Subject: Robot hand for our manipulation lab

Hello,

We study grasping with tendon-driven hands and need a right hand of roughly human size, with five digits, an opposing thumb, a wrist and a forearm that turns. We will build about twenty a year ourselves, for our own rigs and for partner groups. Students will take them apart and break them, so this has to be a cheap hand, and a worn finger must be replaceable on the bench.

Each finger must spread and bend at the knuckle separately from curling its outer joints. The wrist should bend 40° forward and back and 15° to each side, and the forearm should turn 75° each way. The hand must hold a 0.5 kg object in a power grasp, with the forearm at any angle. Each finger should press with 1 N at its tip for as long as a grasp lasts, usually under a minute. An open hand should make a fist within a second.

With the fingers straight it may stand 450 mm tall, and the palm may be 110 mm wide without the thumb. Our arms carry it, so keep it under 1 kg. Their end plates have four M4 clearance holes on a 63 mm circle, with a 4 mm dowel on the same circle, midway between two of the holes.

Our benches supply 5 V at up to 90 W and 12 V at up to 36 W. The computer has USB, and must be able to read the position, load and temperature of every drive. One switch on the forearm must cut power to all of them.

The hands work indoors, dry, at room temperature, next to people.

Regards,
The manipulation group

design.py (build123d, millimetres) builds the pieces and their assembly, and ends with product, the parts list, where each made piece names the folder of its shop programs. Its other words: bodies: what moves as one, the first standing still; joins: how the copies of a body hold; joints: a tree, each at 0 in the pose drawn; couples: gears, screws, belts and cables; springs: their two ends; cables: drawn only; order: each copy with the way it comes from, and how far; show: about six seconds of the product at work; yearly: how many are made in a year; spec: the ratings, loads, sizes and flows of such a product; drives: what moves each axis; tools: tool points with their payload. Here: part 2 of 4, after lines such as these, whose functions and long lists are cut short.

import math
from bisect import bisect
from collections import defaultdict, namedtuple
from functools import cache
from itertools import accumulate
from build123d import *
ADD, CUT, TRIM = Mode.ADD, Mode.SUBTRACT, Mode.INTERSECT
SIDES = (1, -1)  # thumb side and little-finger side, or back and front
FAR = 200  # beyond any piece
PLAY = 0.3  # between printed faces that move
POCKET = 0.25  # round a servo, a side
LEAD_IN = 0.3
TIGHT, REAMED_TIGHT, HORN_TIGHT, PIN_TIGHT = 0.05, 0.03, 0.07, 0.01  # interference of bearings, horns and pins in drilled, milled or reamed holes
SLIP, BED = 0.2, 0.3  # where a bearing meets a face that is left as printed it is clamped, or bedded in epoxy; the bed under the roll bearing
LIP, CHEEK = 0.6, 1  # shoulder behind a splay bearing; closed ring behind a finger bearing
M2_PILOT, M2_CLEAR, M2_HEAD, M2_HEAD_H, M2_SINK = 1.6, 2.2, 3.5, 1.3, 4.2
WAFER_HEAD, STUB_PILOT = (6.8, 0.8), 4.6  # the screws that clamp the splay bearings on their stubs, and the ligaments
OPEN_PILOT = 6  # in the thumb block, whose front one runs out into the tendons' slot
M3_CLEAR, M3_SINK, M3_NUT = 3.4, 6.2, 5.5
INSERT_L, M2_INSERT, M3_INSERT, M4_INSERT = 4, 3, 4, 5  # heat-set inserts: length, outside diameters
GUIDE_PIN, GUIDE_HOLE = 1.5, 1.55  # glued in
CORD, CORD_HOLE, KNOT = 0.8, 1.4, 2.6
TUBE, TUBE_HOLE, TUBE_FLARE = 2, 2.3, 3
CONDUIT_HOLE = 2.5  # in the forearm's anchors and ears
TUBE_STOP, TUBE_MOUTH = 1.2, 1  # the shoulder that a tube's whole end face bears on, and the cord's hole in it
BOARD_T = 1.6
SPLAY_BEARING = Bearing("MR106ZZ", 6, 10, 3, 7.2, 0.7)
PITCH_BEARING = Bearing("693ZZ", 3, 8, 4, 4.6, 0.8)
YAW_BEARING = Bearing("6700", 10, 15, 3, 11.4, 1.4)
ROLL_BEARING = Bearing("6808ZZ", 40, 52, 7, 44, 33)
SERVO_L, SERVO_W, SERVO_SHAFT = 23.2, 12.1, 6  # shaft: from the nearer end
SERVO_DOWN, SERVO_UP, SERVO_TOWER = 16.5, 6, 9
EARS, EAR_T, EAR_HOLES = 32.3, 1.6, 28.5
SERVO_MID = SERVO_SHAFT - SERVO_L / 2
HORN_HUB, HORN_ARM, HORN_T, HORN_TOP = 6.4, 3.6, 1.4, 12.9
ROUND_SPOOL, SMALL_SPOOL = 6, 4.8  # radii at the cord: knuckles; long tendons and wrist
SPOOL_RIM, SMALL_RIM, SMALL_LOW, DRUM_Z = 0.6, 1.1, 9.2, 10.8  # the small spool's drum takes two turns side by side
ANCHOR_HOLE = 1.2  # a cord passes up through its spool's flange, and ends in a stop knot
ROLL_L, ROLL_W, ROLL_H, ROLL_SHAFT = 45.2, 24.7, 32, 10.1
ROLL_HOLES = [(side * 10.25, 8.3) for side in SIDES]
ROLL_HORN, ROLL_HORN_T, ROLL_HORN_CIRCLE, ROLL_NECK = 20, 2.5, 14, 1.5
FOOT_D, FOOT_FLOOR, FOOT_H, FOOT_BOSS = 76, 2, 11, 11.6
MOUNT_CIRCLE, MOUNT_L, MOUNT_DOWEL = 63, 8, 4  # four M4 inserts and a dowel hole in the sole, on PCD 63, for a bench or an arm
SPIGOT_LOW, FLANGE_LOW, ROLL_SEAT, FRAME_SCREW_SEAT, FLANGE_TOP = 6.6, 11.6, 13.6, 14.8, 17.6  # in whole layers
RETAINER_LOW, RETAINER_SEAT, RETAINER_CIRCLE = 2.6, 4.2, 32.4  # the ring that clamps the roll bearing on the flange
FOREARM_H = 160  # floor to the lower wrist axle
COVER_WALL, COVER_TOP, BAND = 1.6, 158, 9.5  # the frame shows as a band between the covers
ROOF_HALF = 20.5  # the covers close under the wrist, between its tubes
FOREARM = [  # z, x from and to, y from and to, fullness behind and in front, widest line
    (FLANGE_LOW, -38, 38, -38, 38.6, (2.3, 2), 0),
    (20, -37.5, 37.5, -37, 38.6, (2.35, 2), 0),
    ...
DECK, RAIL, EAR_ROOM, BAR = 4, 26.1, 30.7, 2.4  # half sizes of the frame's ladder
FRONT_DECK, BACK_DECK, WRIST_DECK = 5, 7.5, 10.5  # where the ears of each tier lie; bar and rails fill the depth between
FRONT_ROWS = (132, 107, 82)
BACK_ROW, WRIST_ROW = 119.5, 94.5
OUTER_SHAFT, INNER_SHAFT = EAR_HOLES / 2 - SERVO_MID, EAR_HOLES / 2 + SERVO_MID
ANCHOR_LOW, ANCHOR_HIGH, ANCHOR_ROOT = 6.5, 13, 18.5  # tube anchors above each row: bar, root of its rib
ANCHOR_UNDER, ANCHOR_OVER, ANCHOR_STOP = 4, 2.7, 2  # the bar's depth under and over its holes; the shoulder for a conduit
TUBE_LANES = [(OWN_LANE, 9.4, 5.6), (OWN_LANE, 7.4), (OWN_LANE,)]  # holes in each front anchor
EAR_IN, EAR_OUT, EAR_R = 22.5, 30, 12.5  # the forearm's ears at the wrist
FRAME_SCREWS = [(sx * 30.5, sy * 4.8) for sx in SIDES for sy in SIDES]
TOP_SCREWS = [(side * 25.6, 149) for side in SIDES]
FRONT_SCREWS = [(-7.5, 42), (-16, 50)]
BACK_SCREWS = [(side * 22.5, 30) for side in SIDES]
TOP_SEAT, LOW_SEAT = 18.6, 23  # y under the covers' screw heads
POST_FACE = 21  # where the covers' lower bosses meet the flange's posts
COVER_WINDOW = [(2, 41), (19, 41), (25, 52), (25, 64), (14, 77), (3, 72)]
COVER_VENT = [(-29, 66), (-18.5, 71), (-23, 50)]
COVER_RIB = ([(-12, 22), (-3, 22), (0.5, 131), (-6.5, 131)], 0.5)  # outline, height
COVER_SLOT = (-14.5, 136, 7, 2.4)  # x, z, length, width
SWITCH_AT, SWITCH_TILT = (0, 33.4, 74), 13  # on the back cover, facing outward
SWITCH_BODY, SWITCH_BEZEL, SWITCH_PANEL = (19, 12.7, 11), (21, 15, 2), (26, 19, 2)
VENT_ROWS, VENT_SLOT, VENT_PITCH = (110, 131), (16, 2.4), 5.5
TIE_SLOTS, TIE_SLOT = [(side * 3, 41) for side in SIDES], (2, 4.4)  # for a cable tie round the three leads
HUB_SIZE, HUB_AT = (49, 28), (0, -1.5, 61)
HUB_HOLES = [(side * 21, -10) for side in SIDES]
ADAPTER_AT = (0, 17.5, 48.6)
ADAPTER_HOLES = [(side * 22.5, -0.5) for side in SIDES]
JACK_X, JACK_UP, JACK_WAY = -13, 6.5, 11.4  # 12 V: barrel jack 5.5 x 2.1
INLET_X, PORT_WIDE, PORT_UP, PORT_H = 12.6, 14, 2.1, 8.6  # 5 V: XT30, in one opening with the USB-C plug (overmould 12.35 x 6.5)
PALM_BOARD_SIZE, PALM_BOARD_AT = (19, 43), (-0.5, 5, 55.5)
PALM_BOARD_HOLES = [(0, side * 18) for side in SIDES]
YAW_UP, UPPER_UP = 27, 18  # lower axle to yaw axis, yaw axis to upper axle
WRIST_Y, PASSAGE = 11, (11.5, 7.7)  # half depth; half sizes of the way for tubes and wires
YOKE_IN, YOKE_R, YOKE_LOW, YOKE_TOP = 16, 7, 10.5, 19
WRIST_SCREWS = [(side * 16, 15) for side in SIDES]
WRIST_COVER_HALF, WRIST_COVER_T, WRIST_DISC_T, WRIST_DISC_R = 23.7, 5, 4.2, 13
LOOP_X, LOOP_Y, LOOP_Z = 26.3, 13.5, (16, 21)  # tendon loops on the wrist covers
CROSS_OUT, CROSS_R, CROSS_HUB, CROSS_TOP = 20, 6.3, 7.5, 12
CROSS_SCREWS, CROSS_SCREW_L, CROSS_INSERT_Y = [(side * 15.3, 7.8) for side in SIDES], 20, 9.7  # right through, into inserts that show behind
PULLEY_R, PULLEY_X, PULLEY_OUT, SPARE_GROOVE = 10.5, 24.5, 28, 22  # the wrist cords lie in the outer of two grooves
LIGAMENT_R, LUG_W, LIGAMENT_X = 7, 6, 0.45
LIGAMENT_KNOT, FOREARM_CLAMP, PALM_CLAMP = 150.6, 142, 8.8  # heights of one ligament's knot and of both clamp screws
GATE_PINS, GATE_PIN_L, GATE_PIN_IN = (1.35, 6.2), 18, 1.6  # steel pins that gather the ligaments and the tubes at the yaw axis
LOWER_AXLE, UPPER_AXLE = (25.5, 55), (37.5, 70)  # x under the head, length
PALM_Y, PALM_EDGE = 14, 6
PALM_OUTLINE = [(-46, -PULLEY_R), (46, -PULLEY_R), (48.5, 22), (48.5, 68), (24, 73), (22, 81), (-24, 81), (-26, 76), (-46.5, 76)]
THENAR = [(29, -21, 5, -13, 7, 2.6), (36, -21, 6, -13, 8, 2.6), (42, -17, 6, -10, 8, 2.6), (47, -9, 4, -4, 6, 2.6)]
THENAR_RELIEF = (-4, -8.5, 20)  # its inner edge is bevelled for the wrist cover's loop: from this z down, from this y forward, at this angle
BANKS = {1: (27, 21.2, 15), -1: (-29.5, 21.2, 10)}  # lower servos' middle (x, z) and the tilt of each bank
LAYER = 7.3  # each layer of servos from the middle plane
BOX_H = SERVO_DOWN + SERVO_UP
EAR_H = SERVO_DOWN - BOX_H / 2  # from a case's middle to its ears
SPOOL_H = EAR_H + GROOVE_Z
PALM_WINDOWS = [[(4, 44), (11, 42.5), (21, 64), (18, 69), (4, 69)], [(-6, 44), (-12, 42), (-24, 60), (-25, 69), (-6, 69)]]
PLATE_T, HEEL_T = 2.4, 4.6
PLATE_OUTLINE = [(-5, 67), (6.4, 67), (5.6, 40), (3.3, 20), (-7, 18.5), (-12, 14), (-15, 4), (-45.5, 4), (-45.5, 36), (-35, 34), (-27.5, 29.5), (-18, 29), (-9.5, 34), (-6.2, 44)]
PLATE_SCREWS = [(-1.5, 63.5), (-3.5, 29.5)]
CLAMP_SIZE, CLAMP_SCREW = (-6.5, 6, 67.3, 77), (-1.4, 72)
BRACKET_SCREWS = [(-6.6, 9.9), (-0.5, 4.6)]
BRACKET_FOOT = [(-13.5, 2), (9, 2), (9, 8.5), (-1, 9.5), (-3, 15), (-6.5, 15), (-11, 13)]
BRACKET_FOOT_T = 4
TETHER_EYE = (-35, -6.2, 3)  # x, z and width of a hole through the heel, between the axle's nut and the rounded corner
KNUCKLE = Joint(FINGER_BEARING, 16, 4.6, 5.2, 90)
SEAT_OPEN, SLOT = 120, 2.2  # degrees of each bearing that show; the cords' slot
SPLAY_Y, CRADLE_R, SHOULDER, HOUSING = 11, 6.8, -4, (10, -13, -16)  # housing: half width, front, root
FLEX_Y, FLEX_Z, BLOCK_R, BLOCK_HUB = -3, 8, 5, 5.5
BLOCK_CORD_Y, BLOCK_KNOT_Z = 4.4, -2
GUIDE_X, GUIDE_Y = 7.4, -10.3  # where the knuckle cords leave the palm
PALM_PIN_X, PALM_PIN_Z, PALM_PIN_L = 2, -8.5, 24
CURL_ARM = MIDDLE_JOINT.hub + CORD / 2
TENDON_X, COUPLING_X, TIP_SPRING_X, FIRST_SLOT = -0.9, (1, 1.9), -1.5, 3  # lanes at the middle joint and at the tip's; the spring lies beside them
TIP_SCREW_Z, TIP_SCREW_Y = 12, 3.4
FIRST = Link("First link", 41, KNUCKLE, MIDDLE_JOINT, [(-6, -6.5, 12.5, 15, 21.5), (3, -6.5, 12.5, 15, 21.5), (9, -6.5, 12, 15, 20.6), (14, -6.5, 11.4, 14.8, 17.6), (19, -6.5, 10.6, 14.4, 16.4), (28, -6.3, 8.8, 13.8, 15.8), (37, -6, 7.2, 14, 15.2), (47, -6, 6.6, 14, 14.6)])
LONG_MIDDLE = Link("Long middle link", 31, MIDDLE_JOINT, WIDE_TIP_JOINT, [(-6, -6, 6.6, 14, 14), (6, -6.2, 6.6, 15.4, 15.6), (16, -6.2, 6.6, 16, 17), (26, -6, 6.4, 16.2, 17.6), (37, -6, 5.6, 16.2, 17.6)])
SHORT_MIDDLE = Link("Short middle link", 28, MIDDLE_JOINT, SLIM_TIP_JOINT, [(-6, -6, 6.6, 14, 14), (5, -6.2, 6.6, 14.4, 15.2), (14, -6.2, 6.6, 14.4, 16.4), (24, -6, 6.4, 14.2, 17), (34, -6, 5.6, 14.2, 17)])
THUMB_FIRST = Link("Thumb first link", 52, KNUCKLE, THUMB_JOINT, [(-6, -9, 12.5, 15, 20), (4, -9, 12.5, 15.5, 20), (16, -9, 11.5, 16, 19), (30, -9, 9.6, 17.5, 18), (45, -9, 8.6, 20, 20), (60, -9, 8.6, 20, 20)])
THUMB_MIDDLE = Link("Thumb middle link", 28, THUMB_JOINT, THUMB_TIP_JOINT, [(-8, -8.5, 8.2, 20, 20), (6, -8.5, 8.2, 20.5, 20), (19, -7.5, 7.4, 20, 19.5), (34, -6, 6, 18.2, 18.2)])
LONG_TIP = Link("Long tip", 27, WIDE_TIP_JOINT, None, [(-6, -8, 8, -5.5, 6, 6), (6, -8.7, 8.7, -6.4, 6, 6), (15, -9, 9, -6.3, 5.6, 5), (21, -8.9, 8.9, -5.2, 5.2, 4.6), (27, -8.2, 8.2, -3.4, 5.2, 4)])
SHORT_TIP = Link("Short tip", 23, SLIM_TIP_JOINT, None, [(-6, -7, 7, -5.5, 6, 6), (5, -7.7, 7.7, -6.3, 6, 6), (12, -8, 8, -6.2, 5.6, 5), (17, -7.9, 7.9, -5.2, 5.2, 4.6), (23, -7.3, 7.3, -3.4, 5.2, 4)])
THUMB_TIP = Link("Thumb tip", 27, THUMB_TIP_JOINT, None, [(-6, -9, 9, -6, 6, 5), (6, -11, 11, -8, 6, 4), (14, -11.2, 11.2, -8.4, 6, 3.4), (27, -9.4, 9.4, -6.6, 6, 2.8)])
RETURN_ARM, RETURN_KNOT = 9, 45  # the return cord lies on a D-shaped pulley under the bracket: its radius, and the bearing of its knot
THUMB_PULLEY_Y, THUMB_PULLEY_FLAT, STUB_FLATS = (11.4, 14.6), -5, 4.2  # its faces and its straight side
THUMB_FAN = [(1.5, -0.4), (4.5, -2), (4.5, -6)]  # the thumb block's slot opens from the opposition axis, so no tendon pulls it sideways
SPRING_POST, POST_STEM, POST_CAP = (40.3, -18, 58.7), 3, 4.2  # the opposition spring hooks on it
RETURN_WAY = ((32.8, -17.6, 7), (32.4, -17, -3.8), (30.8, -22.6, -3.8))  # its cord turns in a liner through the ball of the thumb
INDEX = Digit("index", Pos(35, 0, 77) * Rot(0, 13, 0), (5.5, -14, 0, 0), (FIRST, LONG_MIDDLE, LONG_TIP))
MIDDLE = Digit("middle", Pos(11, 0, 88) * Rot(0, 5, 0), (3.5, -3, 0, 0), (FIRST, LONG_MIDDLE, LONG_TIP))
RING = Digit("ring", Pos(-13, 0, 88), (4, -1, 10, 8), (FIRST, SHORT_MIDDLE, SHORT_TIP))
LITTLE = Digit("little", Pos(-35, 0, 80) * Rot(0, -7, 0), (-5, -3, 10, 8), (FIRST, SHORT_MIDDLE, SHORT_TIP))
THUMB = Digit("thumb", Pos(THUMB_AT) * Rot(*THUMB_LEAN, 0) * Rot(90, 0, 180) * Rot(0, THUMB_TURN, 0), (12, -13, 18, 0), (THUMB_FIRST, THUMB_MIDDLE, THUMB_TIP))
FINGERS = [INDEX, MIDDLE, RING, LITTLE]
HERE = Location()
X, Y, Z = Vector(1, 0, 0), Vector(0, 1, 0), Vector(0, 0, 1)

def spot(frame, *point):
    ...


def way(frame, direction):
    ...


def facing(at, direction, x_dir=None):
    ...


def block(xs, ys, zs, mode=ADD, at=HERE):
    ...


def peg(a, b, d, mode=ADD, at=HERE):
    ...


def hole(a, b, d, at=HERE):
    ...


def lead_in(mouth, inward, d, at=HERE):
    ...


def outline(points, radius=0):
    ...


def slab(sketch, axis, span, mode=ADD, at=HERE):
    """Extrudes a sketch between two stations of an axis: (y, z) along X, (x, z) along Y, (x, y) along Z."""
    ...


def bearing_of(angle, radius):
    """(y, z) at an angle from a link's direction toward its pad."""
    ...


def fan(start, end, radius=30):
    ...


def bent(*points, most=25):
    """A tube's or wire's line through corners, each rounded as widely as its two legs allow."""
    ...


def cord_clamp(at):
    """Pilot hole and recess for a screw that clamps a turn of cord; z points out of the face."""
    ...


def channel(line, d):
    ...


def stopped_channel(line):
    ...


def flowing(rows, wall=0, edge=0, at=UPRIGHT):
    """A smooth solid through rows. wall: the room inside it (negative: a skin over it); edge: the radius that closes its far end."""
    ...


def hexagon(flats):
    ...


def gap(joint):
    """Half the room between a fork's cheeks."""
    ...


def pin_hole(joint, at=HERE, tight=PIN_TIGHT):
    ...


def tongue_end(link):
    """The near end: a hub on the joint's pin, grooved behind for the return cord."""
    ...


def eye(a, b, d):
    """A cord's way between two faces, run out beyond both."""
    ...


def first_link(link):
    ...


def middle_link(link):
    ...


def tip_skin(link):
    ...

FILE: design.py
def tip_link(link):
    with BuildPart() as part:
        add(tip_skin(link))
        tongue_end(link)
        z = TIP_SCREW_Z
        hole((0, -15, z), (0, -INSERT_L, z), M2_INSERT + 0.8)
        hole((0, -INSERT_L, z), (0, 0, z), M2_INSERT)
        hole((0, 0, z), (0, TIP_SCREW_Y, z), M2_CLEAR)
        hole((0, TIP_SCREW_Y, z), (0, 15, z), 5)
        block((-CORD_HOLE / 2, CORD_HOLE / 2), (TIP_SCREW_Y, 15), (0, z), CUT)
        if link is not THUMB_TIP:  # the coupling cord lies on the hub, beside the return cord
            block((0, COUPLING_X[1] + CORD_HOLE / 2), (link.near.hub + 0.1, 15), (0, z), CUT)
        eye((0, *bearing_of(50, CURL_ARM)), (0, TIP_SCREW_Y, z - 3.6), SLOT - 0.2)
    return part.part


@cache
def make_first_link():
    return first_link(FIRST)


@cache
def make_thumb_first_link():
    return first_link(THUMB_FIRST)


@cache
def make_long_middle_link():
    return middle_link(LONG_MIDDLE)


@cache
def make_short_middle_link():
    return middle_link(SHORT_MIDDLE)


@cache
def make_thumb_middle_link():
    return middle_link(THUMB_MIDDLE)


@cache
def make_long_tip():
    return tip_link(LONG_TIP)


@cache
def make_short_tip():
    return tip_link(SHORT_TIP)


@cache
def make_thumb_tip():
    return tip_link(THUMB_TIP)


CRADLE_IN, CRADLE_FOOT = SPLAY_Y - SPLAY_BEARING.wide - LIP, CRADLE_R + 0.2
FLEX = Pos(0, FLEX_Y, FLEX_Z)


def stub_flats(grow=0):
    with BuildSketch(mode=Mode.PRIVATE) as key:
        Circle((SPLAY_BEARING.bore - SLIP + grow) / 2)
        Rectangle(FAR, STUB_FLATS + grow, mode=TRIM)
    return key.sketch


def stub_faces(keyed):
    """Where the heads of a block's two screws bear, behind and in front."""
    return THUMB_PULLEY_Y[1] if keyed else SPLAY_Y, SPLAY_Y


def swivel_block(mouth, keyed=False):
    """Splays about y on two stubs, and carries the flexion pin. mouth: one side of the tendon's slot, where it opens toward the palm."""
    half, deep = gap(KNUCKLE) - PLAY, CRADLE_IN - PLAY
    with BuildPart() as part:
        peg((0, -deep, 0), (0, deep, 0), 2 * BLOCK_R)
        slab(outline([(-deep, 0), (deep, 0), (deep, 4), (1.5, 6.2), (-deep, FLEX_Z)]), "x", (-half, half))
        peg((-half, 0, 0), (half, 0, 0), 2 * BLOCK_HUB, at=FLEX)
        block((-half, half), (-deep, deep), (-FAR, FAR), TRIM)
        for side in SIDES:
            peg((0, side * deep, 0), (0, side * (CRADLE_IN + LIP), 0), SPLAY_BEARING.race)
            peg((0, side * deep, 0), (0, side * (SPLAY_Y - SLIP), 0), SPLAY_BEARING.bore - SLIP)
        if keyed:
            slab(stub_flats(), "y", (SPLAY_Y - SLIP, THUMB_PULLEY_Y[1] - SLIP))
        chamfer(part.edges().group_by(Axis.Y)[0] + part.edges().group_by(Axis.Y)[-1], LEAD_IN)
        for side, face in zip(SIDES, stub_faces(keyed)):
            hole((0, side * face, 0), (0, side * (face - (OPEN_PILOT if keyed else STUB_PILOT)), 0), M2_PILOT)
        with BuildSketch(mode=Mode.PRIVATE) as groove:  # behind for the return cord, in front for the long tendon
            Polygon(*fan(-110, 60, 8), align=None)
            Circle(KNUCKLE.groove - CORD / 2, mode=CUT)
            Polygon((-1.8, 9), (-1.8, 0), (-1, -4), (-9, -4), (-9, 9), align=None)
        slab(groove.sketch, "x", (-SLOT / 2, SLOT / 2), CUT, FLEX)
        flank = [(SLOT / 2, 5), *mouth]
        slab(outline([*flank[::-1], *((-x, z) for x, z in flank)]), "y", (-5.9, -3.4), CUT)
        hole((0, BLOCK_CORD_Y, -6), (0, BLOCK_CORD_Y, 7), CORD_HOLE)
        hole((0, BLOCK_CORD_Y, -6), (0, BLOCK_CORD_Y, BLOCK_KNOT_Z), KNOT)  # the return cord's knot lies below the barrel's face
        pin_hole(KNUCKLE, FLEX, TIGHT if keyed else PIN_TIGHT)  # nylon takes a tighter fit
    return part.part


@cache
def make_knuckle_block():
    return swivel_block([(SLOT / 2, -1), (2.8, -6)])


@cache
def make_thumb_block():
    return swivel_block([(SLOT / 2, 0.6), *THUMB_FAN], keyed=True)


RETURN_Y = sum(THUMB_PULLEY_Y) / 2


def on_thumb_pulley(angle, radius=RETURN_ARM, y=RETURN_Y):
    return spot(Rot(0, angle, 0), 0, y, radius)


def pulley_anchor():
    """The return cord's hole, from the groove out through the far face, where its knot lies."""
    return [on_thumb_pulley(RETURN_KNOT, RETURN_ARM - CORD, y) for y in (RETURN_Y - CORD / 2, THUMB_PULLEY_Y[1])]


@cache
def make_thumb_pulley():
    """Keyed on the thumb block's lower stub; its boss clamps the bearing's inner ring."""
    (near, far), root, rim, boss = THUMB_PULLEY_Y, RETURN_ARM - CORD / 2, RETURN_ARM + CORD, SPLAY_BEARING.race / 2
    with BuildPart() as pulley:
        with BuildSketch():
            Polygon((0, SPLAY_Y), (boss, SPLAY_Y), (boss, near), (rim, near), (rim, RETURN_Y - 0.7), (root, RETURN_Y - CORD / 2), (root, RETURN_Y + CORD / 2), (rim, RETURN_Y + 0.7), (rim, far), (0, far), align=None)
        revolve(axis=Axis.Y)
        block((-FAR, FAR), (0, FAR), (-FAR, THUMB_PULLEY_FLAT), CUT)
        slab(stub_flats(SLIP), "y", (0, FAR), CUT)
        hole(*pulley_anchor(), ANCHOR_HOLE)
    return pulley.part


def cradles(at, root):
    """Two seats for a block's bearings, open toward the digit."""
    with BuildSketch(mode=Mode.PRIVATE) as lug:
        Circle(CRADLE_R)
        Polygon((-CRADLE_R, 0), (-CRADLE_FOOT, root), (CRADLE_FOOT, root), (CRADLE_R, 0), align=None)
        Polygon(*fan(-SEAT_OPEN / 2, SEAT_OPEN / 2), align=None, mode=CUT)
    for side in SIDES:
        slab(lug.sketch, "y", (side * CRADLE_IN, side * SPLAY_Y), at=at)


def cradle_seats(at):
    hole((0, -CRADLE_IN, 0), (0, CRADLE_IN, 0), 2 * (BLOCK_R + 0.4), at)
    hole((0, -SPLAY_Y, 0), (0, SPLAY_Y, 0), SPLAY_BEARING.outside - 1.2, at)
    for side in SIDES:
        hole((0, side * (CRADLE_IN + LIP), 0), (0, side * SPLAY_Y, 0), SPLAY_BEARING.outside - TIGHT, at)
        hole((0, side * SPLAY_Y, 0), (0, side * 18, 0), SPLAY_BEARING.outside + 2 * LEAD_IN, at)
        lead_in((0, side * SPLAY_Y, 0), -side * Y, SPLAY_BEARING.outside, at)


# ================================================================ palm
def bank(side):
    """A bank of four servos: x outward times side, z along the cases, from the lower pair's middle."""
    x, z, tilt = BANKS[side]
    return Pos(x, 0, z) * Rot(0, side * tilt, 0)


def in_bank(side, out, y, along):
    return spot(bank(side), side * out, y, along)


def palm_servo(side, upper, layer):
    """The upper servos' shafts point outward, the lower ones' inward; their ears lie together in the middle."""
    at = in_bank(side, -EAR_H, layer * LAYER, EAR_HOLES * upper + SERVO_MID)
    return facing(at, way(bank(side), X * (side if upper else -side)), way(bank(side), -Z))


def knuckle_guide(finger, side):
    return spot(finger.seat, side * GUIDE_X, GUIDE_Y, SHOULDER + 0.8)


def tendon_guide(finger):
    return spot(finger.seat, 0, -4.7, -BLOCK_R + 0.2)


OUTER_GROOVE = SPOOL_H - 2 * EAR_H
LANE_X, LANE_Y = (9.4, 7.1, 4.8), 3.1  # where the tubes pass the wrist's axles
THUMB_GUIDE_Y, THUMB_GUIDE_Z = -16, -5.6
OPPOSE_GUIDE = Vector(-8.5, -27.5, 5.5)
PALM_CLAMP_AT = facing((0, PALM_Y, PALM_CLAMP), Y)


@cache
def guide_tubes():
    """The short tubes from the palm's spools to the knuckles, by finger and layer."""
    def across(finger, side):
        return bent(in_bank(side, OUTER_GROOVE - 0.4, 0.1, 31), in_bank(side, OUTER_GROOVE - 0.4, 0, 38.6), spot(finger.seat, -side * 2, 0.7, -13.7), spot(finger.seat, -side * 7.2, -8.6, -10), knuckle_guide(finger, -side))

    return {
        ("index", -1): bent(in_bank(1, OUTER_GROOVE, -11.3, 32), knuckle_guide(INDEX, 1)),
        ("index", 1): across(INDEX, 1),
        ("little", -1): bent(in_bank(-1, OUTER_GROOVE, -11.3, 32), knuckle_guide(LITTLE, -1)),
        ("little", 1): across(LITTLE, -1),
        ("middle", -1): bent(in_bank(1, -SPOOL_H - 0.6, -14.6, 2), (21.4, -14.6, 67), (18, -10.6, 77), knuckle_guide(MIDDLE, 1)),
        ("middle", 1): bent(in_bank(1, -SPOOL_H, 0.4, 9), (16.4, 0, 46), (11.5, 0, 61), (3.4, -9, 77), knuckle_guide(MIDDLE, -1)),
        ("ring", -1): bent(in_bank(-1, -SPOOL_H - 0.6, -14.6, 7), (-14.4, -14.6, 37), (-8.6, -14.6, 46), (-8.4, -11.5, 66), knuckle_guide(RING, 1)),
        ("ring", 1): bent(in_bank(-1, -SPOOL_H, 0.4, 9), (-20, 0, 58), (-20.4, 0, 67), (-20.4, -9.4, 77), knuckle_guide(RING, -1)),
    }


@cache
def palm_tubes():
    """The long tubes from the upper axle to the knuckles and the thumb bracket."""
    def run(x, y, rise, *points):
        return bent((x, y, -4), (x, y, rise), *points)

    return {
        "index": run(LANE_X[2], LANE_Y, 6, (3.2, 5, 24), (9, 14.8, 33), (26.5, 15.2, 53), spot(INDEX.seat, -1.2, 16.2, -11.2), spot(INDEX.seat, -0.5, -4.4, -11.2), tendon_guide(INDEX)),
        "middle": run(-LANE_X[2], LANE_Y, 7, (0.8, -1.5, 28), (2, -1.5, 45), (9.4, -7.4, 62), tendon_guide(MIDDLE)),
        "ring": run(-LANE_X[2], -LANE_Y, 8, (-2.6, -2, 45), (-12.6, -4.4, 68), tendon_guide(RING)),
        "little": run(-LANE_X[0], -LANE_Y, 4, (-15, -15.2, 9.6), (-27, -14.8, 19), (-37.5, -14.8, 29), spot(LITTLE.seat, 3.8, -14.8, -15), spot(LITTLE.seat, -0.3, -7.4, -9), tendon_guide(LITTLE)),
        "thumb opposition": run(-LANE_X[1], -LANE_Y, 4.6, OPPOSE_GUIDE),
        "thumb base": run(LANE_X[0], -LANE_Y, 9, spot(THUMB.seat, -3.4, THUMB_GUIDE_Y + 0.6, -14), spot(THUMB.seat, 0, THUMB_GUIDE_Y, THUMB_GUIDE_Z + 1)),
        "thumb middle": run(LANE_X[1], -LANE_Y, 7, spot(THUMB.seat, -1.6, -5, -5.6)),
        "thumb tip": run(LANE_X[2], -LANE_Y, 4.4, spot(THUMB.seat, 1.6, -4.4, -5.6)),
    }


def axle_seats(axle, hub, at=HERE):
    """An M3 axle along x: its head sunk at +x, its lock nut captive at -x, and bosses that meet the bearings' inner rings.
    The two outer holes carry it; it passes the ligaments' lug in the middle with room all round."""
    head, length = axle
    for side in SIDES:
        peg((side * (hub - PLAY), 0, 0), (side * (hub + 1), 0, 0), PITCH_BEARING.race, at=at)
    hole((-60, 0, 0), (60, 0, 0), 3, at)
    hole((-LUG_W, 0, 0), (LUG_W, 0, 0), M3_CLEAR + SLIP, at)
    hole((head, 0, 0), (60, 0, 0), M3_SINK, at)
    slab(hexagon(M3_NUT + 0.2), "x", (-60, head - length + 4.5), CUT, at)


def ligament_lug(at=HERE):
    with BuildSketch(Plane.XY, mode=Mode.PRIVATE) as rim:
        r, half = LIGAMENT_R + 0.6, LUG_W / 2
        Polygon((-half, 0), (half, 0), (half, r), (1.8, r), (1, r - 1), (-1, r - 1), (-1.8, r), (-half, r), align=None)
    revolve(at * rim.sketch, Axis(at.position, X))


def servo_pockets(side):
    at = bank(side)
    for upper in (0, 1):
        place = palm_servo(side, upper, 0)
        through = (-FAR, FAR)
        block((SERVO_SHAFT - SERVO_L - POCKET, SERVO_SHAFT + POCKET), through, (-SERVO_DOWN - POCKET, SERVO_UP + POCKET), CUT, place)
        block((SERVO_MID - EARS / 2 - 0.8, SERVO_MID + EARS / 2 + 0.8), through, (-POCKET, EAR_T + POCKET * upper), CUT, place)
        block((-9.6, ROUND_SPOOL + SPOOL_RIM + 0.5), through, (SERVO_UP, HORN_TOP + KNOT - 0.3), CUT, place)
        block((SERVO_SHAFT - 3, SERVO_SHAFT + POCKET), through, (-SERVO_DOWN - 2.4, 0), CUT, place)  # for the leads
    for layer in SIDES:  # one screw a layer, through both servos' ears
        y = layer * LAYER
        hole((side * (EAR_T - EAR_H), y, EAR_HOLES / 2), (side * 40, y, EAR_HOLES / 2), M2_SINK, at)
        block((side * (EAR_T - EAR_H), side * (BOX_H / 2 + 2.4)), (y - M2_SINK / 2 - 0.1, y + M2_SINK / 2 + 0.1), (EAR_HOLES / 2 - 3, EAR_HOLES / 2 + 3), CUT, at)
        hole((-side * EAR_H, y, EAR_HOLES / 2), (-side * (EAR_H + 7.5), y, EAR_HOLES / 2), M2_PILOT, at)
        hole((0, 0, HORN_TOP), (0, 0, 30), M2_SINK, palm_servo(side, 1, layer))  # a driver reaches the upper horn screw


def wrist_cord_end(x, y):
    """Off the palm's pulley, and out to a knot in its face."""
    return bent((x * PULLEY_X, y * (PULLEY_R - 0.3), 0.6), (x * PULLEY_X, y * (PULLEY_R - 1), 5.4), (x * PULLEY_X, y * (PALM_Y - 1.6), 5.8))


def ligament_end(side):
    """Off the palm's lug: behind, out to the clamp screw; in front, up to a knot on the bridge."""
    x = -side * LIGAMENT_X
    if side > 0:
        return bent((x, LIGAMENT_R + 0.1, 0.5), (x, LIGAMENT_R, 4.2), (x, PALM_Y + 0.4, 4.4), most=2.5)
    return bent((x, -LIGAMENT_R - 0.1, 0.5), (x, -5, 8.6))

@cache
def make_palm_frame():
    with BuildPart() as frame:
        with BuildSketch(mode=Mode.PRIVATE) as shape:
            Polygon(*PALM_OUTLINE, align=None)
            fillet(shape.vertices().group_by(Axis.Y)[0], 15)
            fillet(shape.vertices().group_by(Axis.X)[-1].sort_by(Axis.Y)[0], 100)
        slab(shape.sketch, "y", (-PALM_Y, PALM_Y))
        fillet([e for e in frame.edges() if abs(abs(e.center().Y) - PALM_Y) < 0.01 and e.center().Z < 60], PALM_EDGE)
        with BuildSketch(mode=Mode.PRIVATE) as profile:  # round the axle, and slimmer toward the knuckles
            Polygon((-PALM_Y, 2.5), (-8, -6.8), (8, -6.8), (PALM_Y, 2.5), (PALM_Y, 62), (SPLAY_Y, 72), (SPLAY_Y, 90), (HOUSING[1], 90), (HOUSING[1], 70), (-PALM_Y, 67), align=None)
            Circle(PULLEY_R)
        slab(profile.sketch, "x", (-FAR, FAR), TRIM)
        add(flowing(THENAR, at=Plane.XY))
        z, y, slant = THENAR_RELIEF
        block((-4, 0), (-FAR, y), (-12, 0), CUT, Pos(THENAR[0][0], 0, z) * Rot(0, -slant, 0))

        for finger in FINGERS:  # knuckle housings
            half, front, root = HOUSING
            block((-half - 2, half + 2), (-FAR, FAR), (SHOULDER, 20), CUT, finger.seat)
        for finger in FINGERS:
            slab(outline([(front, root), (SPLAY_Y, root), (SPLAY_Y, SHOULDER), (front + 0.4, SHOULDER), (front - 0.8, SHOULDER - 1.2), (front - 0.8, SHOULDER - 2.2), (front, SHOULDER - 3)]), "x", (-half, half), at=finger.seat)
            cradles(finger.seat, SHOULDER - 1)
            cradle_seats(finger.seat)

        hub = CROSS_OUT + PLAY  # room for the wrist cross, with a pulley at each side and the ligaments' lug between
        block((-hub, hub), (-FAR, FAR), (-FAR, 2.5), CUT)
        hole((-hub, 0, 0), (hub, 0, 0), 2 * (CROSS_R + 0.4))
        slab(outline([(0, 0), (-16, 2.6), (-16, -5), (16, -5), (16, 2.6)]), "x", (-hub, hub), CUT)
        block((-PASSAGE[0], PASSAGE[0]), (-6, 6), (0, 12), CUT)
        for side in SIDES:
            block((side * hub, side * PULLEY_OUT), (-FAR, FAR), (-FAR, 2.5), CUT)
            with BuildSketch(mode=Mode.PRIVATE) as pulley:
                rim = PULLEY_R + 0.2
                grooves = [(x + k * wide, rim if k else rim - 1.1 * wide) for x, wide in ((PULLEY_X, 1), (SPARE_GROOVE, 0.7)) for k in (1, 0, -1)]
                Polygon(*[(side * x, r) for x, r in ((hub, 0), (PULLEY_OUT, 0), (PULLEY_OUT, rim), *grooves, (hub, rim))], align=None)
            revolve(pulley.sketch, Axis.X)
        slab(outline([(-13, 12), (11, 12), (12, 32), (4, 35), (-6, 35), (-13, 32)]), "y", (-9, FAR), CUT)
        ligament_lug()
        block((-LUG_W / 2, LUG_W / 2), (-PALM_Y, 10), (4.5, 8))
        axle_seats(UPPER_AXLE, hub)

        for window in PALM_WINDOWS:
            slab(outline(window), "y", (-FAR, FAR), CUT)
        block((-7, 5), (-5, FAR), (44, 67), CUT)  # behind the spine
        x, y, z = PALM_BOARD_AT
        block((x - PALM_BOARD_SIZE[0] / 2 - 0.5, x + PALM_BOARD_SIZE[0] / 2 + 0.5), (y, FAR), (30, z + PALM_BOARD_SIZE[1] / 2 + 0.5), CUT)
        block((x - PALM_BOARD_SIZE[0] / 2 - 0.5, x + PALM_BOARD_SIZE[0] / 2 + 0.5), (y - 2, FAR), [z + v * 0.85 for _, v in PALM_BOARD_HOLES], CUT)  # for its leads and fuses
        for side in SIDES:
            servo_pockets(side)
        clip = guide_tubes()["middle", -1][0] @ 0.32
        peg(clip - way(bank(1), Z) * 1.5, clip + way(bank(1), Z) * 1.5, 4.8)
        for path in guide_tubes().values():
            channel(path, TUBE_HOLE)
        for path in palm_tubes().values():
            stopped_channel(path)
        for side in SIDES:  # the bare cords of the lower back spools
            hole(in_bank(side, -SPOOL_H, 0.8, -3), in_bank(side, -SPOOL_H, 0.4, 9.5), CORD_HOLE + 0.4)
        for finger in FINGERS:
            for side in SIDES:
                hole((side * PALM_PIN_X, -20, PALM_PIN_Z), (side * PALM_PIN_X, 20, PALM_PIN_Z), GUIDE_HOLE, finger.seat)
        block(CLAMP_SIZE[:2], (-FAR, -PALM_Y + 2), CLAMP_SIZE[2:], CUT)
        for x, z in (*PLATE_SCREWS, CLAMP_SCREW, *BRACKET_SCREWS):
            hole((x, -FAR, z), (x, -PALM_Y + (6.2 if (x, z) in BRACKET_SCREWS else 7.5), z), M2_PILOT)
        for x, y in PALM_BOARD_HOLES:
            hole((x, y, 0), (x, y, -5.5), M2_PILOT, PALM_BOARD)
        for side in SIDES:
            channel(ligament_end(side), CORD_HOLE)
            for y in SIDES:
                channel(wrist_cord_end(side, y), CORD_HOLE)
                hole((side * PULLEY_X, y * (PALM_Y - 2.2), 5.8), (side * PULLEY_X, y * 20, 5.8), KNOT)
        cord_clamp(PALM_CLAMP_AT)
        x, y, z = SPRING_POST
        peg((x, -PALM_Y + 1, z), (x, y + 1, z), POST_STEM + 2)
        peg((x, y + 1, z), (x, y - 1, z), POST_STEM)
        peg((x, y - 1, z), (x, y - 2, z), POST_CAP)
        _, bend, mouth = map(Vector, RETURN_WAY)
        peg(bend, mouth + (bend - mouth) / 10, 5.4)
        channel(bent(*RETURN_WAY), TUBE_HOLE)
        x, z, wide = TETHER_EYE
        hole((x, -FAR, z), (x, FAR, z), wide)
    return frame.part


@cache
def make_palm_plate():
    """The rib over the palm's spine, running out into the pad of the heel."""
    with BuildPart() as plate:
        with BuildSketch(mode=Mode.PRIVATE) as shape:
            Polygon(*PLATE_OUTLINE, align=None)
            fillet(shape.vertices().sort_by_distance((-45.5, 4, 0))[0], 12)
            fillet([v for v in shape.vertices() if 28 < v.Y < 45 and -36 < v.X < 0], 10)
        slab(shape.sketch, "y", (-PALM_Y - HEEL_T, -PALM_Y))
        rim = [e for e in plate.edges().group_by(Axis.Y)[0] if e.center().X < -20 and e.center().Z < 27]
        fillet(rim, HEEL_T - 1)
        with BuildSketch(mode=Mode.PRIVATE) as slope:
            with BuildLine():
                top = -PALM_Y - PLATE_T
                Spline((-PALM_Y - HEEL_T - 0.1, 18), (top, 44), tangents=((0, 1), (0, 1)))
                Polyline((top, 44), (top, 80), (-30, 80), (-30, 18), (-PALM_Y - HEEL_T - 0.1, 18))
            make_face()
        slab(slope.sketch, "x", (-FAR, FAR), CUT)
        for path in (palm_tubes()["little"], guide_tubes()["ring", -1]):
            channel(path, TUBE_HOLE + 0.3)
        block((-19, -9), (-PALM_Y - 1.2, 0), (10, 36), CUT)  # over a spool and its cord
        block((-37.7, -35), (-FAR, 0), (29.5, 40), CUT)  # where the little finger's tube comes out
        for x, z in PLATE_SCREWS:
            hole((x, -FAR, z), (x, 0, z), M2_CLEAR)
            hole((x, -FAR, z), (x, -PALM_Y - 1.4, z), M2_SINK)
    return plate.part


@cache
def make_tube_clamp():
    """The block at the top of the palm's spine; its edge lies on the ring finger's guide tube."""
    x0, x1, z0, z1 = CLAMP_SIZE
    with BuildPart() as clamp:
        block((x0 + 0.2, x1 - 0.2), (-PALM_Y - PLATE_T, -PALM_Y + 2), (z0 + 0.2, z1 - 0.2))
        chamfer(clamp.edges().group_by(Axis.Y)[0], 0.8)
        channel(guide_tubes()["ring", -1], TUBE)
        x, z = CLAMP_SCREW
        hole((x, -FAR, z), (x, 0, z), M2_CLEAR)
        hole((x, -FAR, z), (x, -PALM_Y - 1, z), M2_SINK)
    return clamp.part


@cache
def make_thumb_bracket():
    """A curved arm from the heel of the palm round the thumb's block; in the palm's coordinates."""
    at = THUMB.seat
    with BuildPart() as bracket:
        with BuildSketch(mode=Mode.PRIVATE) as arm:
            with BuildLine():
                end = THUMB_GUIDE_Y - 2.7
                Spline((end, -12.4), (-6, -14.5), (5, -12), (SPLAY_Y, -5))
                Polyline((SPLAY_Y, -5), (CRADLE_IN, -5), (5, -6.6), (-5, -6.6), (-CRADLE_IN, -5), (-SPLAY_Y, -5), (-SPLAY_Y, THUMB_GUIDE_Z), (end, THUMB_GUIDE_Z), (end, -12.4))
            make_face()
        slab(arm.sketch, "x", (-CRADLE_FOOT, CRADLE_FOOT), at=at)
        chamfer([e for e in bracket.edges() if e.geom_type == GeomType.BSPLINE], 1.2)
        cradles(at, -5.5)
        slab(outline(BRACKET_FOOT, 2), "y", (-PALM_Y - BRACKET_FOOT_T, -PALM_Y))
        slab(outline([(-4, 2), (8, 2), (8, 9), (-2, 12)], 1.5), "y", (-PALM_Y - 8, -PALM_Y))
        peg((OPPOSE_GUIDE.X + 0.6, -PALM_Y, OPPOSE_GUIDE.Z - 0.5), OPPOSE_GUIDE + Y * 0.6, 6)
        slab(outline([(-PALM_Y, 40), (-PALM_Y, 2), (-18, -1), (-27, -22), (20, -22), (20, 40)]), "x", (-FAR, FAR), CUT)  # clear of the palm, and of the bent wrist
        cradle_seats(at)
        for name in ("thumb opposition", "thumb base", "thumb middle", "thumb tip"):
            stopped_channel(palm_tubes()[name])
        for x, z in BRACKET_SCREWS:
            hole((x, -FAR, z), (x, 0, z), M2_CLEAR)
            hole((x, -FAR, z), (x, -PALM_Y - 2.4, z), M2_SINK)
    return bracket.part


# ================================================================ wrist
def pitch_seats(outer, at=HERE):
    for side in SIDES:
        hole((side * (outer - PITCH_BEARING.wide), 0, 0), (side * outer, 0, 0), PITCH_BEARING.outside - TIGHT, at)
        lead_in((side * outer, 0, 0), -side * X, PITCH_BEARING.outside, at)
    hole((-outer, 0, 0), (outer, 0, 0), PITCH_BEARING.outside - 1.4, at)


def insert_hole(mouth, inward, beyond=2.5):
    hole(mouth, Vector(mouth) + inward * INSERT_L, M3_INSERT)
    hole(mouth, Vector(mouth) + inward * (INSERT_L + beyond), M3_CLEAR)


@cache
def make_wrist_yoke():
    outer = EAR_IN - PLAY
    with BuildPart() as yoke:
        with BuildSketch(mode=Mode.PRIVATE) as profile:
            Circle(YOKE_R)
            Polygon((-YOKE_R + 0.5, -2.5), (YOKE_R - 0.5, -2.5), (WRIST_Y, YOKE_LOW), (WRIST_Y, YOKE_TOP), (-WRIST_Y, YOKE_TOP), (-WRIST_Y, YOKE_LOW), align=None)
        slab(profile.sketch, "x", (-outer, outer))
        slab(outline([(-YOKE_IN - 1, -20), (YOKE_IN + 1, -20), (YOKE_IN, 3), (PASSAGE[0], 13), (-PASSAGE[0], 13), (-YOKE_IN, 3)], 4), "y", (-FAR, FAR), CUT)
        slab(outline([(sx * PASSAGE[0], sy * PASSAGE[1]) for sx, sy in ((1, 1), (-1, 1), (-1, -1), (1, -1))], 2), "z", (0, FAR), CUT)
        pitch_seats(outer)
        for x, z in WRIST_SCREWS:
            for side in SIDES:
                insert_hole((x, side * WRIST_Y, z), -side * Y)
    return yoke.part


@cache
def make_wrist_cover():
    """The front one, in the yoke's coordinates; the back one is the same, turned round."""
    face, half = -WRIST_Y - WRIST_COVER_T, WRIST_COVER_HALF
    with BuildPart() as cover:
        with BuildSketch(mode=Mode.PRIVATE) as shape:
            with BuildLine():
                ThreePointArc((-half, 30.5), (0, 33.5), (half, 30.5))
                Polyline((half, 30.5), (half - 2, 9), (PASSAGE[0] + 1, 9))
                ThreePointArc((PASSAGE[0] + 1, 9), (0, 13), (-PASSAGE[0] - 1, 9))
                Polyline((-PASSAGE[0] - 1, 9), (2 - half, 9), (-half, 30.5))
            make_face()
        slab(shape.sketch, "y", (face, -WRIST_Y))
        chamfer(cover.edges().group_by(Axis.Y)[0], 0.6)
        slab(outline([(-half + 2.4, 20.5), (half - 2.4, 20.5), (half - 2, 29), (0, 31.4), (-half + 2, 29)], 1), "y", (face, face + 0.5), CUT)  # sunk name field
        peg((0, -WRIST_Y, YAW_UP), (0, -WRIST_Y - WRIST_DISC_T, YAW_UP), 2 * WRIST_DISC_R)
        for side in SIDES:
            slab(outline([(side * 21, face + 0.4), (side * (LOOP_X + 3), face - 1), (side * (LOOP_X + 3), -WRIST_Y + 1.2), (side * half, -WRIST_Y), (side * 21, -WRIST_Y)], 1), "z", LOOP_Z)
            hole((side * LOOP_X, -LOOP_Y, 0), (side * LOOP_X, -LOOP_Y, 40), TUBE_HOLE)
        hole((0, -WRIST_Y, YAW_UP), (0, -WRIST_Y - YAW_BEARING.wide, YAW_UP), YAW_BEARING.outside - TIGHT)
        hole((0, -WRIST_Y, YAW_UP), (0, -WRIST_Y - YAW_BEARING.wide - PLAY, YAW_UP), YAW_BEARING.outside - 1.6)
        lead_in((0, -WRIST_Y, YAW_UP), -Y, YAW_BEARING.outside)
        for x, z in WRIST_SCREWS:
            hole((x, 0, z), (x, -FAR, z), M3_CLEAR)
            hole((x, face + 1.5, z), (x, -FAR, z), M3_SINK)
    return cover.part


def cross_outline():
    with BuildSketch(mode=Mode.PRIVATE) as shape:
        Circle(CROSS_HUB)
        Polygon((-4, -6.3), (4, -6.3), (CROSS_OUT, 4.4), (CROSS_OUT, CROSS_TOP), (PASSAGE[0], CROSS_TOP), (9, 9), (-9, 9), (-PASSAGE[0], CROSS_TOP), (-CROSS_OUT, CROSS_TOP), (-CROSS_OUT, 4.4), align=None)
    return shape.sketch


def gate_pins():
    return [side * x for x in GATE_PINS for side in SIDES]


def yaw_stub(side):
    peg((0, side * (WRIST_Y - PLAY), 0), (0, side * WRIST_Y, 0), YAW_BEARING.race)
    with BuildSketch(mode=Mode.PRIVATE) as stub:
        r, end = (YAW_BEARING.bore - SLIP) / 2, WRIST_Y + YAW_BEARING.wide
        Polygon(*[(x, side * y) for x, y in ((0, WRIST_Y), (r, WRIST_Y), (r, end - LEAD_IN), (r - LEAD_IN, end), (0, end))], align=None)
    revolve(stub.sketch, Axis.Y)


@cache
def make_wrist_cross():
    with BuildPart() as cross:
        slab(cross_outline(), "y", (-PASSAGE[1], WRIST_Y - PLAY))
        with BuildSketch(mode=Mode.PRIVATE) as cheek:
            with Locations((0, UPPER_UP)):
                Circle(CROSS_R)
            Polygon((-PASSAGE[1], CROSS_TOP), (PASSAGE[1], CROSS_TOP), (CROSS_R - 0.3, UPPER_UP - 2), (0.3 - CROSS_R, UPPER_UP - 2), align=None)
        for side in SIDES:
            slab(cheek.sketch, "x", (side * (PASSAGE[0] + 1.5), side * CROSS_OUT))
        block((-PASSAGE[0], PASSAGE[0]), (-FAR, PASSAGE[1]), (-FAR, FAR), CUT)
        yaw_stub(1)
        for x in gate_pins():
            hole((x, 0, 0), (x, PASSAGE[1] + GATE_PIN_IN, 0), GUIDE_HOLE)
        pitch_seats(CROSS_OUT, Pos(0, 0, UPPER_UP))
        for x, z in CROSS_SCREWS:
            hole((x, -FAR, z), (x, FAR, z), M3_CLEAR)
            hole((x, CROSS_INSERT_Y - INSERT_L, z), (x, FAR, z), M3_INSERT)
    return cross.part


@cache
def make_cross_plate():
    face = PLAY - WRIST_Y
    with BuildPart() as plate:
        slab(cross_outline(), "y", (face, -PASSAGE[1]))
        yaw_stub(-1)
        for x in gate_pins():
            hole((x, 0, 0), (x, -PASSAGE[1] - GATE_PIN_IN, 0), GUIDE_HOLE)
        with Locations(*[facing((x, face, z), -Y) for x, z in CROSS_SCREWS]):
            CounterSinkHole(M3_CLEAR / 2, 3.36, 4, counter_sink_angle=90)
    return plate.part


# ================================================================ forearm
@cache
def forearm_skin(wall=0):
    return flowing(FOREARM, wall)


DECKS = {-1: FRONT_DECK, 1: BACK_DECK}


def ear_level(side, deck):
    """The left-hand servos' inner ears lie on the right-hand ones'."""
    return deck + EAR_T * (side < 0)


def cord_level(deck):
    return deck + EAR_T / 2 + DRUM_Z


def forearm_servo(side, tier, z):
    return facing((side * OUTER_SHAFT, tier * ear_level(side, DECKS[tier]), z), tier * Y, side * X)


def wrist_servo(side):
    return facing((side * INNER_SHAFT, ear_level(side, WRIST_DECK), WRIST_ROW), Y, -side * X)


ANCHOR_Y = {tier: tier * cord_level(deck) for tier, deck in DECKS.items()}
WRIST_ANCHOR_Y, WRIST_ANCHOR_HALF = cord_level(WRIST_DECK), 3.6
WRIST_LANES = [(INNER_SHAFT - SMALL_SPOOL, WRIST_ROW + 18.5), (12.5, WRIST_ROW + 14.5)]  # x, and the top of the bar there; the outer conduit passes inside a spool
# The wrist's cords leave the ears' wings square to the radius, so a loop keeps its length within 0.6 mm over the whole range.
SLEEVE_LOW, SLEEVE_END, SLEEVE_MOUTH = Vector(24.9, 14, COVER_TOP - 1.5), Vector(25.7, 15.2, FOREARM_H + 0.6), Vector(25.9, 15.5, FOREARM_H + 1.6)
FOREARM_CLAMP_AT = facing((0, BACK_DECK, FOREARM_CLAMP), Y)
SWITCH = Pos(SWITCH_AT) * Rot(SWITCH_TILT - 90, 0, 0)
DECK_ROWS = [*((-1, z, FRONT_DECK) for z in FRONT_ROWS), (1, BACK_ROW, BACK_DECK), (1, WRIST_ROW, WRIST_DECK)]  # tier, height, level of the ears
HUB = facing(HUB_AT, -Y, X)
ADAPTER = Pos(ADAPTER_AT)
PALM_BOARD = facing(PALM_BOARD_AT, Y, -X)


def servo_screw(x, tier, z, deck):
    """Under the head, and the floor of the pilot hole; x: -1, 0 or 1 across the row."""
    return Vector(x * EAR_HOLES, tier * (ear_level(x or -1, deck) + EAR_T), z), Vector(x * EAR_HOLES, tier * (deck - 6), z)


def sleeves():
    """Each wrist conduit's socket in the ears: its way in, its shoulder, and the cord's mouth."""
    return [[Vector(x * p.X, y * p.Y, p.Z) for p in (SLEEVE_LOW, SLEEVE_END, SLEEVE_MOUTH)] for x in SIDES for y in SIDES]


TUBE_ANCHORS = [*((-1, z, lanes) for z, lanes in zip(FRONT_ROWS, TUBE_LANES)), (1, BACK_ROW, TUBE_LANES[-1])]


def tube_anchor(tier, row, lanes):
    """A bar on a rib above a row of servos; the top one stands on the cross member. Conduits end on a shoulder in its first lane, and slide through the others."""
    low, high, root, half, y = row + ANCHOR_LOW, row + ANCHOR_HIGH, row + ANCHOR_ROOT, max(lanes) + 2.6, ANCHOR_Y[tier]
    under, over = y - tier * ANCHOR_UNDER, y + tier * ANCHOR_OVER
    if row == FRONT_ROWS[0]:
        block((-half, half), (0, over), (low, high))
    else:
        block((-BAR, BAR), (0, under), (low, root))
        flank = [(half, low), (half, high), (half - 5, high), (BAR, root - 2)]
        slab(outline([*flank, *((-x, z) for x, z in flank[::-1])]), "y", (under, over))
    for k, x in enumerate(lanes):
        for side in SIDES:
            hole((side * x, y, low), (side * x, y, high), TUBE_MOUTH)
            hole((side * x, y, low + ANCHOR_STOP * (k == 0)), (side * x, y, root), CONDUIT_HOLE)


def wrist_anchor():
    """A deep bar for the four adjusters. Its rib fills the gap between two rows, and runs on without a step in the middle bar under the wrist servos' ears."""
    (inner, high), (outer, top) = WRIST_LANES
    low, face = WRIST_ROW + ANCHOR_LOW, WRIST_ANCHOR_Y + WRIST_ANCHOR_HALF
    slab(outline([(0, FRONT_ROWS[-1]), (BACK_DECK, FRONT_ROWS[-1] - 4), (WRIST_DECK, FRONT_ROWS[-1]), (WRIST_DECK, low), (face, low), (face, high), (0, high)]), "x", (-BAR, BAR))
    half = [(outer + WRIST_ANCHOR_HALF, low), (outer + WRIST_ANCHOR_HALF, top), (outer - 3, top), (inner + WRIST_ANCHOR_HALF, high)]
    slab(outline([*half, *((-x, v) for x, v in half[::-1])]), "y", (ANCHOR_Y[1] - ANCHOR_UNDER, face))
    for x, mouth in WRIST_LANES:
        for side in SIDES:  # the cord presses each adjuster's insert onto its shoulder
            insert_hole((side * x, WRIST_ANCHOR_Y, mouth), -Z, mouth - low - INSERT_L)


@cache
def make_forearm_frame():
    """Two rails and a middle bar carry a tier of servos on each face."""
    axle, depth = Pos(0, 0, FOREARM_H), (-FRONT_DECK, BACK_DECK)
    low, high, top = FRONT_ROWS[-1] - SERVO_W / 2 - 0.6, FRONT_ROWS[0] + ANCHOR_LOW, FRONT_ROWS[0] + ANCHOR_HIGH
    with BuildPart() as frame:
        add(forearm_skin())
        block((-FAR, FAR), (-BAND, BAND), (FLANGE_TOP, COVER_TOP - 4), TRIM)
        block((-RAIL, RAIL), (-FAR, FAR), (0, FAR), CUT)
        for tier in SIDES:
            slab(outline([(-EAR_ROOM - 2, 28), (EAR_ROOM + 2, 28), (EAR_ROOM, 58), (EAR_ROOM, high + 1), (-EAR_ROOM, high + 1), (-EAR_ROOM, 58)]), "y", (tier * DECK, tier * FAR), CUT)
        block((-RAIL - 1, RAIL + 1), depth, (high, top))  # cross members
        block((-RAIL - 1, RAIL + 1), (1.5, DECK), (HUB_AT[2] - HUB_SIZE[1] / 2, low))
        block((-BAR, BAR), depth, (low + 0.2, top))
        block((-BAR, BAR), (-DECK, DECK), (top, FOREARM_H - 5))
        block((-BAR, BAR), (1.5, DECK), (low - 1, low + 1))
        for side in SIDES:
            block((side * RAIL, side * (EAR_ROOM + 0.2)), depth, (low, top))
            block((side * (RAIL - 7), side * (RAIL + 2)), (-FAR, FAR), (low - 13, low), CUT)  # for the leads
            with BuildSketch(mode=Mode.PRIVATE) as ear:
                Polygon((-BAND, -15), (BAND, -15), (BAND, -1.7), (18, -1.7), (17.6, 3), (11, 5), (-11, 5), (-17.6, 3), (-18, -1.7), (-BAND, -1.7), align=None)
                Circle(EAR_R)
                for y in SIDES:
                    Polygon((y * BAND, -1.7), (y * 20, -1.7), (y * 20, -20), (y * BAND, -20), align=None, mode=CUT)
            slab(ear.sketch, "x", (side * EAR_IN, side * (EAR_OUT - 0.4)), at=axle)
            slab(outline([(side * EAR_OUT, 2), (side * (EAR_OUT - 1.2), 8), (side * (EAR_OUT - 4), 13), (side * 40, 13), (side * 40, 2)]), "y", (-FAR, FAR), CUT, axle)
            for y in SIDES:
                slab(outline([(side * (EAR_OUT - 2.2), y * 18), (side * EAR_OUT, y * 11), (side * 40, y * 18)]), "z", (COVER_TOP, FAR), CUT)
        for start, end, mouth in sleeves():
            hole(start, end, CONDUIT_HOLE)
            hole(start, 2 * mouth - end, TUBE_MOUTH)
            swing = [(mouth.Y + math.copysign(1, mouth.Y) * dy, mouth.Z + dz) for dy, dz in ((-0.6, 0), (3, 0), (3, 4), (-3.2, 4))]  # room for the cord to swing
            slab(outline(swing), "x", (mouth.X - CORD, mouth.X + CORD), CUT)
        ligament_lug(axle)
        axle_seats(LOWER_AXLE, EAR_IN, axle)
        for anchor in TUBE_ANCHORS:
            tube_anchor(*anchor)
        wrist_anchor()
        hole((-LIGAMENT_X, -DECK, LIGAMENT_KNOT), (-LIGAMENT_X, DECK, LIGAMENT_KNOT), CORD_HOLE)
        cord_clamp(FOREARM_CLAMP_AT)
        for tier, z, deck in DECK_ROWS:
            zs = (z - SERVO_W / 2, z + SERVO_W / 2)
            for side in SIDES:  # pads under the ears that lie higher; they keep inside the cover
                level = ear_level(side, deck)
                if level > DECKS[tier]:
                    block((side * RAIL, side * (EAR_ROOM + 0.2)), (0, tier * min(level, BAND)), zs)
                    block((side * RAIL, side * (EAR_ROOM - PLAY)), (0, tier * level), zs)
            for x in (-1, 0, 1):
                hole(*servo_screw(x, tier, z, deck), M2_PILOT)
        for x, y in HUB_HOLES:
            peg((x, y, 0), (x, y, -4), 5, at=HUB)
            hole((x, y, 0), (x, y, -6), M2_PILOT, HUB)
        for x, z in TOP_SCREWS:
            hole((x, -FAR, z), (x, FAR, z), M2_PILOT)
        for x, y in FRAME_SCREWS:
            insert_hole((x, y, FLANGE_TOP), Z)
    return frame.part


def pierce(sketch, tier, y, turn=0):
    """An opening in a cover, with its outline at y and its walls turned so far toward +x."""
    extrude(Plane.XZ.offset(-tier * y) * sketch, amount=14, dir=(math.sin(math.radians(turn)), tier * math.cos(math.radians(turn)), 0), both=True, mode=CUT)


def forearm_cover(tier, low_screws, cuts, rib=None, switch=None):
    screws = [*((x, BAND, TOP_SEAT, z) for x, z in TOP_SCREWS), *((x, POST_FACE, LOW_SEAT, z) for x, z in low_screws)]
    with BuildPart(mode=Mode.PRIVATE) as room:
        add(forearm_skin(COVER_WALL))
        block((-ROOF_HALF, ROOF_HALF), (-FAR, FAR), (COVER_TOP - 0.2 - COVER_WALL, FAR), CUT)
        for _, z, deck in (row for row in DECK_ROWS if row[0] == tier > 0):  # over the servos' ears
            block((-EAR_ROOM, EAR_ROOM), (0, ear_level(-1, deck) + EAR_T + M2_HEAD_H), (z - SERVO_W / 2 - 0.6, z + SERVO_W / 2 + 0.6))
        for x, y, seat, z in screws:
            hole((x, tier * y, z), (x, tier * 60, z), 6.6 if seat == TOP_SEAT else 8.4)  # bosses
    with BuildPart() as cover:
        if rib:
            add(forearm_skin(-rib[1]))
            slab(outline(rib[0], 2), "y", (0, tier * 60), TRIM)
        add(forearm_skin())
        add(room.part, mode=CUT)
        block((-FAR, FAR), (tier * BAND, tier * FAR), (FLANGE_TOP + 0.2, COVER_TOP - 0.2), TRIM)
        for x, _, seat, z in screws:
            hole((x, 0, z), (x, tier * 60, z), M2_CLEAR)
            with Locations(facing((x, tier * seat, z), tier * Y)):
                Cone(M2_SINK / 2, M2_SINK / 2 + 3, 20, align=(Align.CENTER, Align.CENTER, Align.MIN), mode=CUT)
        for sketch, y, turn in cuts:
            pierce(sketch, tier, y, turn)
        if switch:  # a flat panel for its catches
            with BuildSketch(switch):
                RectangleRounded(*SWITCH_PANEL[:2], 2)
            extrude(amount=-SWITCH_PANEL[2])
            long, wide = SWITCH_BODY[0] / 2 + 0.1, SWITCH_BODY[1] / 2 + 0.1
            block((-long, long), (-wide, wide), (-10, 5), CUT, switch)
            block((-long - 1, long + 1), (-3, 3), (-10, -SWITCH_PANEL[2]), CUT, switch)
    return cover.part


@cache
def make_front_cover():
    x, z, long, wide = COVER_SLOT
    with BuildSketch() as slot:
        with Locations((x, z)):
            SlotOverall(long, wide)
    return forearm_cover(-1, FRONT_SCREWS, [(outline(COVER_WINDOW, 3), 27, 15), (outline(COVER_VENT, 1), 24, -35), (slot.sketch, 24, 0)], COVER_RIB)


@cache
def make_back_cover():
    top = ADAPTER_AT[2] + BOARD_T
    with BuildSketch() as ports:  # one straight opening for the barrel, USB-C and XT30 plugs
        with Locations((JACK_X, top + JACK_UP)):
            Circle(JACK_WAY / 2)
        with Locations(((JACK_X + INLET_X + PORT_WIDE / 2) / 2, top + PORT_UP)):
            RectangleRounded(INLET_X + PORT_WIDE / 2 - JACK_X, PORT_H, 1)
        with Locations(*TIE_SLOTS):
            Rectangle(*TIE_SLOT)
    with BuildSketch() as flare:  # its far edge stands square to the skin
        with Locations((INLET_X, top + PORT_UP)):
            RectangleRounded(PORT_WIDE, PORT_H, 1)
    with BuildSketch() as vents:
        with Locations(*[(0, z) for z in VENT_ROWS]):
            with GridLocations(VENT_PITCH, 0, 7, 1):
                SlotOverall(*VENT_SLOT, rotation=90)
    return forearm_cover(1, BACK_SCREWS, [(ports.sketch, 37, 0), (flare.sketch, 31.5, 20), (vents.sketch, 30, 0)], switch=SWITCH)


RETAINER_SCREWS = [Rot(0, 0, turn) * facing((RETAINER_CIRCLE / 2, 0, RETAINER_SEAT), -Z) for turn in range(0, 360, 90)]
MOUNT_INSERTS = [Rot(0, 0, turn) * facing((MOUNT_CIRCLE / 2, 0, 0), -Z) for turn in range(45, 360, 90)]
SPIGOT_R, SPIGOT_IN, RACE_R = (ROLL_BEARING.bore - SLIP) / 2, FOOT_BOSS + 2 * PLAY, ROLL_BEARING.race / 2 - 0.2


@cache
def make_base_flange():
    """Closes the forearm's end, and carries the roll servo and the adapter board."""
    with BuildPart() as flange:
        add(forearm_skin())
        block((-FAR, FAR), (-FAR, FAR), (0, FLANGE_TOP), TRIM)
        with BuildSketch(Plane.XZ):
            Polygon((SPIGOT_IN, SPIGOT_LOW), (SPIGOT_R - 0.6, SPIGOT_LOW), (SPIGOT_R, SPIGOT_LOW + 0.6), (SPIGOT_R, FOOT_H), (RACE_R, FOOT_H), (RACE_R, FLANGE_LOW + 1), (SPIGOT_IN, FLANGE_LOW + 1), align=None)
        revolve(axis=Axis.Z)
        half = ROLL_W / 2 + POCKET
        for side in SIDES:
            block((side * half, side * (half + 2.4)), (-8, 26), (FLANGE_TOP, 28))
        for (x, y), (_, z) in zip(ADAPTER_HOLES, BACK_SCREWS):
            y += ADAPTER_AT[1]
            slab(outline([(x - 3, y - 4), (x + 3, y - 4), (x + 3, POST_FACE), (x - 3, POST_FACE)], 1), "z", (FLANGE_TOP, ADAPTER_AT[2] - 3))
            peg((x, y, z), (x, y, ADAPTER_AT[2]), 5)
            hole((x, y, ADAPTER_AT[2]), (x, y, ADAPTER_AT[2] - 6), M2_PILOT)
            hole((x, POST_FACE, z), (x, POST_FACE - 5.5, z), M2_PILOT)
        for x, z in FRONT_SCREWS:
            slab(outline([(-POST_FACE, FLANGE_TOP), (-POST_FACE + 10, FLANGE_TOP), (-POST_FACE + 6, z + 3), (-POST_FACE, z + 3)]), "x", (x - 3, x + 3))
            hole((x, -POST_FACE, z), (x, 0, z), M2_PILOT)
        slab(outline([(-half, -ROLL_SHAFT - POCKET), (half, -ROLL_SHAFT - POCKET), (half, ROLL_L - ROLL_SHAFT + POCKET), (-half, ROLL_L - ROLL_SHAFT + POCKET)], 2.4), "z", (ROLL_SEAT, 30), CUT)
        hole((0, 0, 0), (0, 0, FLANGE_TOP), ROLL_HORN + 1)
        for x, y in ROLL_HOLES:
            hole((x, y, FLANGE_LOW), (x, y, ROLL_SEAT), M2_CLEAR)
            hole((x, y, 0), (x, y, FLANGE_LOW), M2_SINK)
        for at in RETAINER_SCREWS:
            hole((0, 0, 0), (0, 0, RETAINER_SEAT - ROLL_SEAT), M2_PILOT, at)
        for x, y in FRAME_SCREWS:
            hole((x, y, FLANGE_LOW), (x, y, FLANGE_TOP), M3_CLEAR)
            hole((x, y, FLANGE_LOW), (x, y, FRAME_SCREW_SEAT), M3_SINK)
    return flange.part
